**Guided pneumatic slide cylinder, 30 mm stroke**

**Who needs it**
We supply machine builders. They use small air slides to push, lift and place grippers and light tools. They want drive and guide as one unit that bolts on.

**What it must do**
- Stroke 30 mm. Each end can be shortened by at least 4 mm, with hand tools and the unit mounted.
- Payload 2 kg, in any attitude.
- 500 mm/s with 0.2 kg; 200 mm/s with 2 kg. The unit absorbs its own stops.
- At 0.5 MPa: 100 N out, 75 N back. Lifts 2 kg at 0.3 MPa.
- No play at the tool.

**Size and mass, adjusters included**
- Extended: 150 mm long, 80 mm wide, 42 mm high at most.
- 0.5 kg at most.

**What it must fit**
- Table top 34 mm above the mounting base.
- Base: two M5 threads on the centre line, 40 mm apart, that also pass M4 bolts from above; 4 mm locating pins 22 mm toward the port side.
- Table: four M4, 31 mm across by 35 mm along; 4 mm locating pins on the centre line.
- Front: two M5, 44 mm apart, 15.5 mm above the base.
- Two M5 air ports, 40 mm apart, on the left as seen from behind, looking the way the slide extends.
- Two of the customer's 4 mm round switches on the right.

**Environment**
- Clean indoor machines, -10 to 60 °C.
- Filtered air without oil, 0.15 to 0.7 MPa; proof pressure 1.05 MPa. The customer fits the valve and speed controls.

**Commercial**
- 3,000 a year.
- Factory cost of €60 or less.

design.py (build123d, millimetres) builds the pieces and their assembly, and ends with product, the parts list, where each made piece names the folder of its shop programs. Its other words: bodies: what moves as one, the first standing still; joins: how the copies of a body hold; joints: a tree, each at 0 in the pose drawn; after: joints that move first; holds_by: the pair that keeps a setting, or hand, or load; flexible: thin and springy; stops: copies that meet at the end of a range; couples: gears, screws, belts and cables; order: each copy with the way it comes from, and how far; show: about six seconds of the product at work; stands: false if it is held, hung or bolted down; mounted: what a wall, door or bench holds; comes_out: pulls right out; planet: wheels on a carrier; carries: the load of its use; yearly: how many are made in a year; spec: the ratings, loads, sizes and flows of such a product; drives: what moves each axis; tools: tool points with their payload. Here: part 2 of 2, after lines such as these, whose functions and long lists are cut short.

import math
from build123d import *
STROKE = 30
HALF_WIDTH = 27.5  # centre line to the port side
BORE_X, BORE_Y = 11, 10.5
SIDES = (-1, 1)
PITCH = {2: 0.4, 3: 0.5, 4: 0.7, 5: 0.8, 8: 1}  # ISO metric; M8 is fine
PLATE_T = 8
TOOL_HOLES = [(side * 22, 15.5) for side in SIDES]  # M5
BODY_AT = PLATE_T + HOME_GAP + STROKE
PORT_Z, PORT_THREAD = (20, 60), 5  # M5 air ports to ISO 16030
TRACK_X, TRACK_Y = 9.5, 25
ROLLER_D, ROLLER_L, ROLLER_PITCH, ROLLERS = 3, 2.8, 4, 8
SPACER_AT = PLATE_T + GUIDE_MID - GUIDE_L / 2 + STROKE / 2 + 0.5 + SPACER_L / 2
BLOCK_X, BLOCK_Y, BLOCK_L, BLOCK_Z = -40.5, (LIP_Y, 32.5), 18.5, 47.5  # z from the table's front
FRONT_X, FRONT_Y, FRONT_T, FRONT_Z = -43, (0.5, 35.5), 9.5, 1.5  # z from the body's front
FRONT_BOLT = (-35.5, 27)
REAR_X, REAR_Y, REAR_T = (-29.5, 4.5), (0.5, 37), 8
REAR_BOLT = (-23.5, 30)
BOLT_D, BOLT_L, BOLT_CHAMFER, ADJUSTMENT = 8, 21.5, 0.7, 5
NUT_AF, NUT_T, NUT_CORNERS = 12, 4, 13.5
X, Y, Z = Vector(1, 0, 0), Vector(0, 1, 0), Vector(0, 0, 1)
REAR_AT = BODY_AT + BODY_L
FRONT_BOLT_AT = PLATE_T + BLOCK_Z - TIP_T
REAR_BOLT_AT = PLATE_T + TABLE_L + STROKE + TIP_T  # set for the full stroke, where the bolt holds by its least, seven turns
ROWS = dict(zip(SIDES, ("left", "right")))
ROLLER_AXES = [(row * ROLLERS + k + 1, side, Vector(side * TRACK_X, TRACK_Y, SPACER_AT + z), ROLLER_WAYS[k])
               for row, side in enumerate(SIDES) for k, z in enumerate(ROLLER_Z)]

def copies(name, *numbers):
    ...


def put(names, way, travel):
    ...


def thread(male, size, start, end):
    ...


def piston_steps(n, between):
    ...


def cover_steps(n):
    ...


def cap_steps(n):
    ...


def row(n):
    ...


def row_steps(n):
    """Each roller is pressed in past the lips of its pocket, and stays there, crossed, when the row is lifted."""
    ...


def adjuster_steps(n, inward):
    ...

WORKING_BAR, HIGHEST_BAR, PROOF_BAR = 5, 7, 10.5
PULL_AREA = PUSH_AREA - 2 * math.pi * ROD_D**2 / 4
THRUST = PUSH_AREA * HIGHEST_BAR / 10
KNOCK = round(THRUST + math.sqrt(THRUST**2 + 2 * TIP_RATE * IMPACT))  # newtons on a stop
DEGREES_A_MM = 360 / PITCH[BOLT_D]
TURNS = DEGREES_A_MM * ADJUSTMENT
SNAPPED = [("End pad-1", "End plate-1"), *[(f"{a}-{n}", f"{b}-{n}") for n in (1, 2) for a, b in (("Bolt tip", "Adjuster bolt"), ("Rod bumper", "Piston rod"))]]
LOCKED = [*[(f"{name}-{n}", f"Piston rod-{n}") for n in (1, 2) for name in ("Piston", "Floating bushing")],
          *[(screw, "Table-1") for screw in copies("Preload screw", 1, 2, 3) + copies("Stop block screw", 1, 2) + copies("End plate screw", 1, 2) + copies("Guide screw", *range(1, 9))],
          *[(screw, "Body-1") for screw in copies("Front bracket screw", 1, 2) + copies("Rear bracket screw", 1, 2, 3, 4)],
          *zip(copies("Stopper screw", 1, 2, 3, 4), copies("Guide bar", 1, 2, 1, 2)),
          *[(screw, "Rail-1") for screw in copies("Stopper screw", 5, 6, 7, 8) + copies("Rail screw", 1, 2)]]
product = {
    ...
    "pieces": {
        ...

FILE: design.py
        "Piston seal": {"bought": "pneumatic piston seal 12 x 8 x 1.5, double acting, NBR", "material": "rubber NBR", "finish": "black rubber", "grams": 0.12},
        "Rod seal": {"bought": "pneumatic rod seal 6 x 10 x 3, NBR u-cup", "material": "rubber NBR", "finish": "black rubber", "grams": 0.16},
        "O-ring": {"bought": "ORING 10x1.5", "material": "rubber NBR", "finish": "black rubber"},
        "Circlip": {"bought": "bore circlip DIN 472 14 x 1, groove 14.6 x 1.1", "material": "spring steel", "finish": "blackened spring steel", "grams": 0.52, "flexible": True},
        "Lock nut": {"bought": "thin hexagon nut M8x1, hexagon 12, 4 thick", "material": "steel", "finish": "nickel", "grams": 2.3, "threads": [thread(False, BOLT_D, Z * 0, Z * NUT_T)]},
        "Rail screw": {"bought": "ISO4762 M4x22", "finish": "zinc steel"},
        "Guide screw": {"bought": "ISO4762 M3x8", "finish": "nickel"},
        "Preload screw": {"bought": "ISO4026 M3x6"},
        "Stopper screw": {"bought": "ISO10642 M2x6", "finish": "nickel"},
        "End plate screw": {"bought": "ISO4762 M3x12", "finish": "nickel"},
        "End plate pin": {"bought": "ISO2338 2.5x8"},
        "Stop block screw": {"bought": "ISO4762 M4x14", "finish": "nickel"},
        "Front bracket screw": {"bought": "ISO4762 M4x16", "finish": "nickel"},
        "Rear bracket screw": {"bought": "ISO4762 M4x10", "finish": "nickel"},
    },
    "bodies": {
        "body": ["Body-1"],
        # Rods and pistons go with the table, but float in the end plate: 0.5 to each side and 0.1 along
        "table": ["Table-1", "End plate-1", "End pad-1", "Stop block-1", "Piston spacer-1", "Magnet holder-1", "Ring magnet-1",
                  *copies("Guide screw", *range(1, 9)), *copies("Preload screw", 1, 2, 3), *copies("Guide stopper", 1, 2, 3, 4), *copies("Stopper screw", 1, 2, 3, 4),
                  *[f"{name}-{n}" for n in (1, 2) for name in ("Guide bar", "End plate screw", "End plate pin", "Stop block screw", "Piston rod", "Floating bushing", "Rod bumper", "Piston", "Piston seal")]],
        "left spacer": ["Roller spacer-1"],
        "right spacer": ["Roller spacer-2"],
        **{f"roller {n}": [f"Roller-{n}"] for n, *_ in ROLLER_AXES},
        "front adjuster": ["Adjuster bolt-1", "Bolt tip-1"],
        "rear adjuster": ["Adjuster bolt-2", "Bolt tip-2"],
        "front nut": ["Lock nut-1"],
        "rear nut": ["Lock nut-2"],
    },
    # The glue is removable thread locker, which also seals each piston's thread against air
    "joins": [*[[*pair, "snap"] for pair in SNAPPED], *[[*pair, "glue"] for pair in LOCKED], *[[pin, "End plate-1", "press"] for pin in copies("End plate pin", 1, 2)]],
    "joints": [
        {"name": "slide", "type": "slide", "on": "body", "moves": "table", "at": [0, TRACK_Y, SPACER_AT], "axis": [0, 0, 1], "range": [0, STROKE]},
        *[{"name": f"{name} row", "type": "slide", "on": "body", "moves": f"{name} spacer", "at": [side * TRACK_X, TRACK_Y, SPACER_AT], "axis": [0, 0, 1], "range": [0, STROKE / 2]}
          for name, side in zip(("left", "right"), SIDES)],
        {"name": "extension stop", "type": "screw", "on": "body", "moves": "front adjuster", "at": [*FRONT_BOLT, BODY_AT + FRONT_Z], "axis": [0, 0, 1], "pitch": PITCH[BOLT_D],
         "range": [0, TURNS], "after": {"slide": STROKE / 2, "front lock": TURNS}, "holds_by": ["Lock nut-1", "Front bracket-1"]},
        {"name": "retraction stop", "type": "screw", "on": "body", "moves": "rear adjuster", "at": [*REAR_BOLT, REAR_AT], "axis": [0, 0, -1], "pitch": PITCH[BOLT_D],
         "range": [0, TURNS], "after": {"rear lock": TURNS}, "holds_by": ["Lock nut-2", "Rear bracket-1"]},
        {"name": "front lock", "type": "screw", "on": "front adjuster", "moves": "front nut", "at": [*FRONT_BOLT, BODY_AT], "axis": [0, 0, -1], "pitch": PITCH[BOLT_D],
         "range": [0, DEGREES_A_MM * (BODY_AT + FRONT_Z - FRONT_BOLT_AT + BOLT_L)], "comes_out": True, "holds_by": ["Lock nut-1", "Front bracket-1"]},
        {"name": "rear lock", "type": "screw", "on": "rear adjuster", "moves": "rear nut", "at": [*REAR_BOLT, REAR_AT + REAR_T], "axis": [0, 0, 1], "pitch": PITCH[BOLT_D],
         "range": [0, DEGREES_A_MM * (REAR_BOLT_AT + BOLT_L - REAR_AT - REAR_T)], "comes_out": True, "holds_by": ["Lock nut-2", "Rear bracket-1"]},
        # Each roller turns in its cradle in the spacer.
        *[{"name": f"roller {n}", "type": "hinge", "on": f"{ROWS[side]} spacer", "moves": f"roller {n}", "at": list(at), "axis": list(axis)} for n, side, at, axis in ROLLER_AXES],
    ],
    "stops": [{"joint": "slide", "at": 0, "between": ["Stop block-1", "Bolt tip-1"]}, {"joint": "slide", "at": STROKE, "between": ["Table-1", "Bolt tip-2"]},
              {"joint": "slide", "at": STROKE, "between": ["End pad-1", "Body-1"]}],
    # The rollers run between the fixed rail and the moving bars, so each row goes half as far as the table.
    "couples": [
        *[{"follows": f"{ROWS[side]} row", "drive": "slide", "ratio": 0.5, "between": [row(n)[0], "Rail-1"], "friction": True, "planet": True} for n, side in enumerate(SIDES, 1)],
        *[{"follows": f"roller {n}", "drive": "slide", "ratio": -side * math.degrees(1 / ROLLER_D), "between": [f"Roller-{n}", f"Guide bar-{SIDES.index(side) + 1}"], "friction": True, "planet": True}
          for n, side, *_ in ROLLER_AXES],
    ],
    # Supply: filtered air, without oil, at 1.5 to 7 bar from the user's 5/2 valve; lifting the full payload takes 2.5 bar or more.
    # The rear M5 port extends, the front one retracts; each feeds both bores, and each takes a meter-out speed controller of the user's.
    # Duty: the controllers are set so that table and load meet a stop with 0.055 J at most:
    # 500 mm/s with up to 0.25 kg, 400 with 0.5 kg, 300 with 1 kg, 220 with the full 2 kg.
    # Stop: the user's dump valve vents the supply, and a soft-start valve fills it again. There is no lock, so an upright slide takes
    # a pilot check valve at the port that lifts, which holds the load. The machine's guard keeps fingers from the stops.
    # The unit has no cable or board; the user's switches slide into the two grooves and sense the ring magnet.
    # Both pistons drive. The figures are their pull, which lifts the load as drawn; they push with 113 N and 158 N
    "drives": [{"joint": "slide", "by": ["Body-1", "Piston-1"], "rated": round(PULL_AREA * WORKING_BAR / 10), "peak": round(PULL_AREA * HIGHEST_BAR / 10), "speed": 500}],
    "tools": [{"on": "End plate-1", "at": [0, TOOL_HOLES[0][1], 0], "payload_kg": 2}],
    # Torques: pistons and bushings 0.5 N m, M2 0.2, M3 1.2, end plate screws (12.9) 1.5, M4 2, rail screws 3, lock nuts 5; the preload screws only 0.05.
    # Grease: bores, rods, seals, O-rings, bushings and roller rows take NLGI 2 lithium grease that suits NBR as they go in, 0.3 g a bore, for life.
    "order": [
        {"put": ["Body-1"]},
        cap_steps(1), put("@head cap 1", Z, 12), cap_steps(2), put("@head cap 2", Z, 12), put(copies("Circlip", 3, 4), Z, 6),
        piston_steps(1, ["Piston spacer-1"]), put("@piston 1", -Z, 35),
        piston_steps(2, ["Magnet holder-1", "Ring magnet-1"]), put("@piston 2", -Z, 35),
        cover_steps(1), put("@rod cover 1", -Z, 56), cover_steps(2), put("@rod cover 2", -Z, 56),
        # The rod seals follow the covers, over a fitting sleeve that hides stud and flats.
        put(copies("Rod seal", 1, 2), -Z, 48), put(copies("Seal support", 1, 2), -Z, 45), put(copies("Circlip", 1, 2), -Z, 42), put(copies("Floating bushing", 1, 2), -Z, 10),
        {"group": "rail", "steps": [{"put": ["Rail-1"]}, put("Rail stopper-2", Z, 5), put(copies("Stopper screw", 7, 8), Z, 8)]},
        row_steps(1), row_steps(2),
        {"group": "end plate", "steps": [{"put": ["End plate-1"]}, put(copies("End plate pin", 1, 2), Z, 6), put("End pad-1", Z, 8)]},
        # The guide is built and preloaded on the bench, since the body hides the bars' screws. The rail lies on a 1 mm gauge strip
        # while the rows go in, and the second bar stands back against its wall.
        # The second bar's screws go in snug, and are tightened after the preload screws
        {"group": "guide", "steps": [
            {"put": ["Table-1"]}, put(copies("Guide bar", 1, 2), -Y, 10), put(copies("Guide screw", *range(1, 9)), -Y, 14),
            put(copies("Guide stopper", 3, 4), Z, 5), put(copies("Stopper screw", 3, 4), Z, 8),
            put("@rail", -Y, 10), put("@roller row 1", -Z, 68), put("@roller row 2", -Z, 68),
            put("Rail stopper-1", -Z, 32), put(copies("Stopper screw", 5, 6), -Z, 36), put(copies("Guide stopper", 1, 2), -Y, 10), put(copies("Stopper screw", 1, 2), -Z, 24),
            put(copies("Preload screw", 1, 2, 3), X, 10), put("@end plate", -Z, 8), put(copies("End plate screw", 1, 2), -Z, 20)]},
        # The plate's slots go over the bushings, and then the rail enters its seat.
        put("@guide", Y, 35), put(copies("Rail screw", 1, 2), -Y, 30),
        put("Stop block-1", -X, 10), put(copies("Stop block screw", 1, 2), -X, 22),
        put("Front bracket-1", -X, 10), put(copies("Front bracket screw", 1, 2), -X, 25),
        put("Rear bracket-1", Z, 10), put(copies("Rear bracket screw", 1, 2, 3, 4), Z, 18),
        adjuster_steps(1, Z), put("@adjuster 1", -Z, 18), put("Lock nut-1", -Z, 12),
        adjuster_steps(2, -Z), put("@adjuster 2", Z, 12), put("Lock nut-2", Z, 18),
    ],
    "show": [{"move": {"slide": end}, "seconds": seconds} for end in (STROKE, 0) * 3 for seconds in (0.6, 0.4)],
    "stands": False,
    "mounted": ["Body-1"],
    "carries": [{"on": ["End plate-1"], "newtons": 20}],
    "spec": {
        "grams": 420,  # an estimate for this size: 350 for the slide, 70 for both adjusters
        "size": [HALF_WIDTH - FRONT_X, REAR_Y[1], REAR_BOLT_AT + BOLT_L],
        "mates": [["Body-1", "M5"], ["Table-1", "M4"], ["End plate-1", "M5"]],
        "loads": [{"in": "Body-1", "bar": PROOF_BAR}, {"joint": "slide", "newtons": round(THRUST)},
                  {"on": "Bolt tip-1", "newtons": KNOCK, "way": [0, 0, -1], "at": [*FRONT_BOLT, PLATE_T + BLOCK_Z]},
                  {"on": "End plate-1", "newtons": KNOCK, "way": [0, 0, -1], "at": [0, TOOL_HOLES[0][1], 0]},
                  {"on": "Stop block-1", "newtons": KNOCK, "way": [0, 0, 1], "at": [*FRONT_BOLT, PLATE_T + BLOCK_Z]},
                  {"on": "Front bracket-1", "newtons": KNOCK, "way": [0, 0, -1], "at": [*FRONT_BOLT, BODY_AT + FRONT_Z]},
                  {"on": "Rear bracket-1", "newtons": KNOCK, "way": [0, 0, 1], "at": [*REAR_BOLT, REAR_AT + REAR_T]}],
        "flows": [{"of": "air", "bar": HIGHEST_BAR, "in": [2 - HALF_WIDTH, BORE_Y, BODY_AT + z], "out": [BORE_X - 5.5, BORE_Y, BODY_AT + z], "bore": 1} for z in PORT_Z],
    },
}
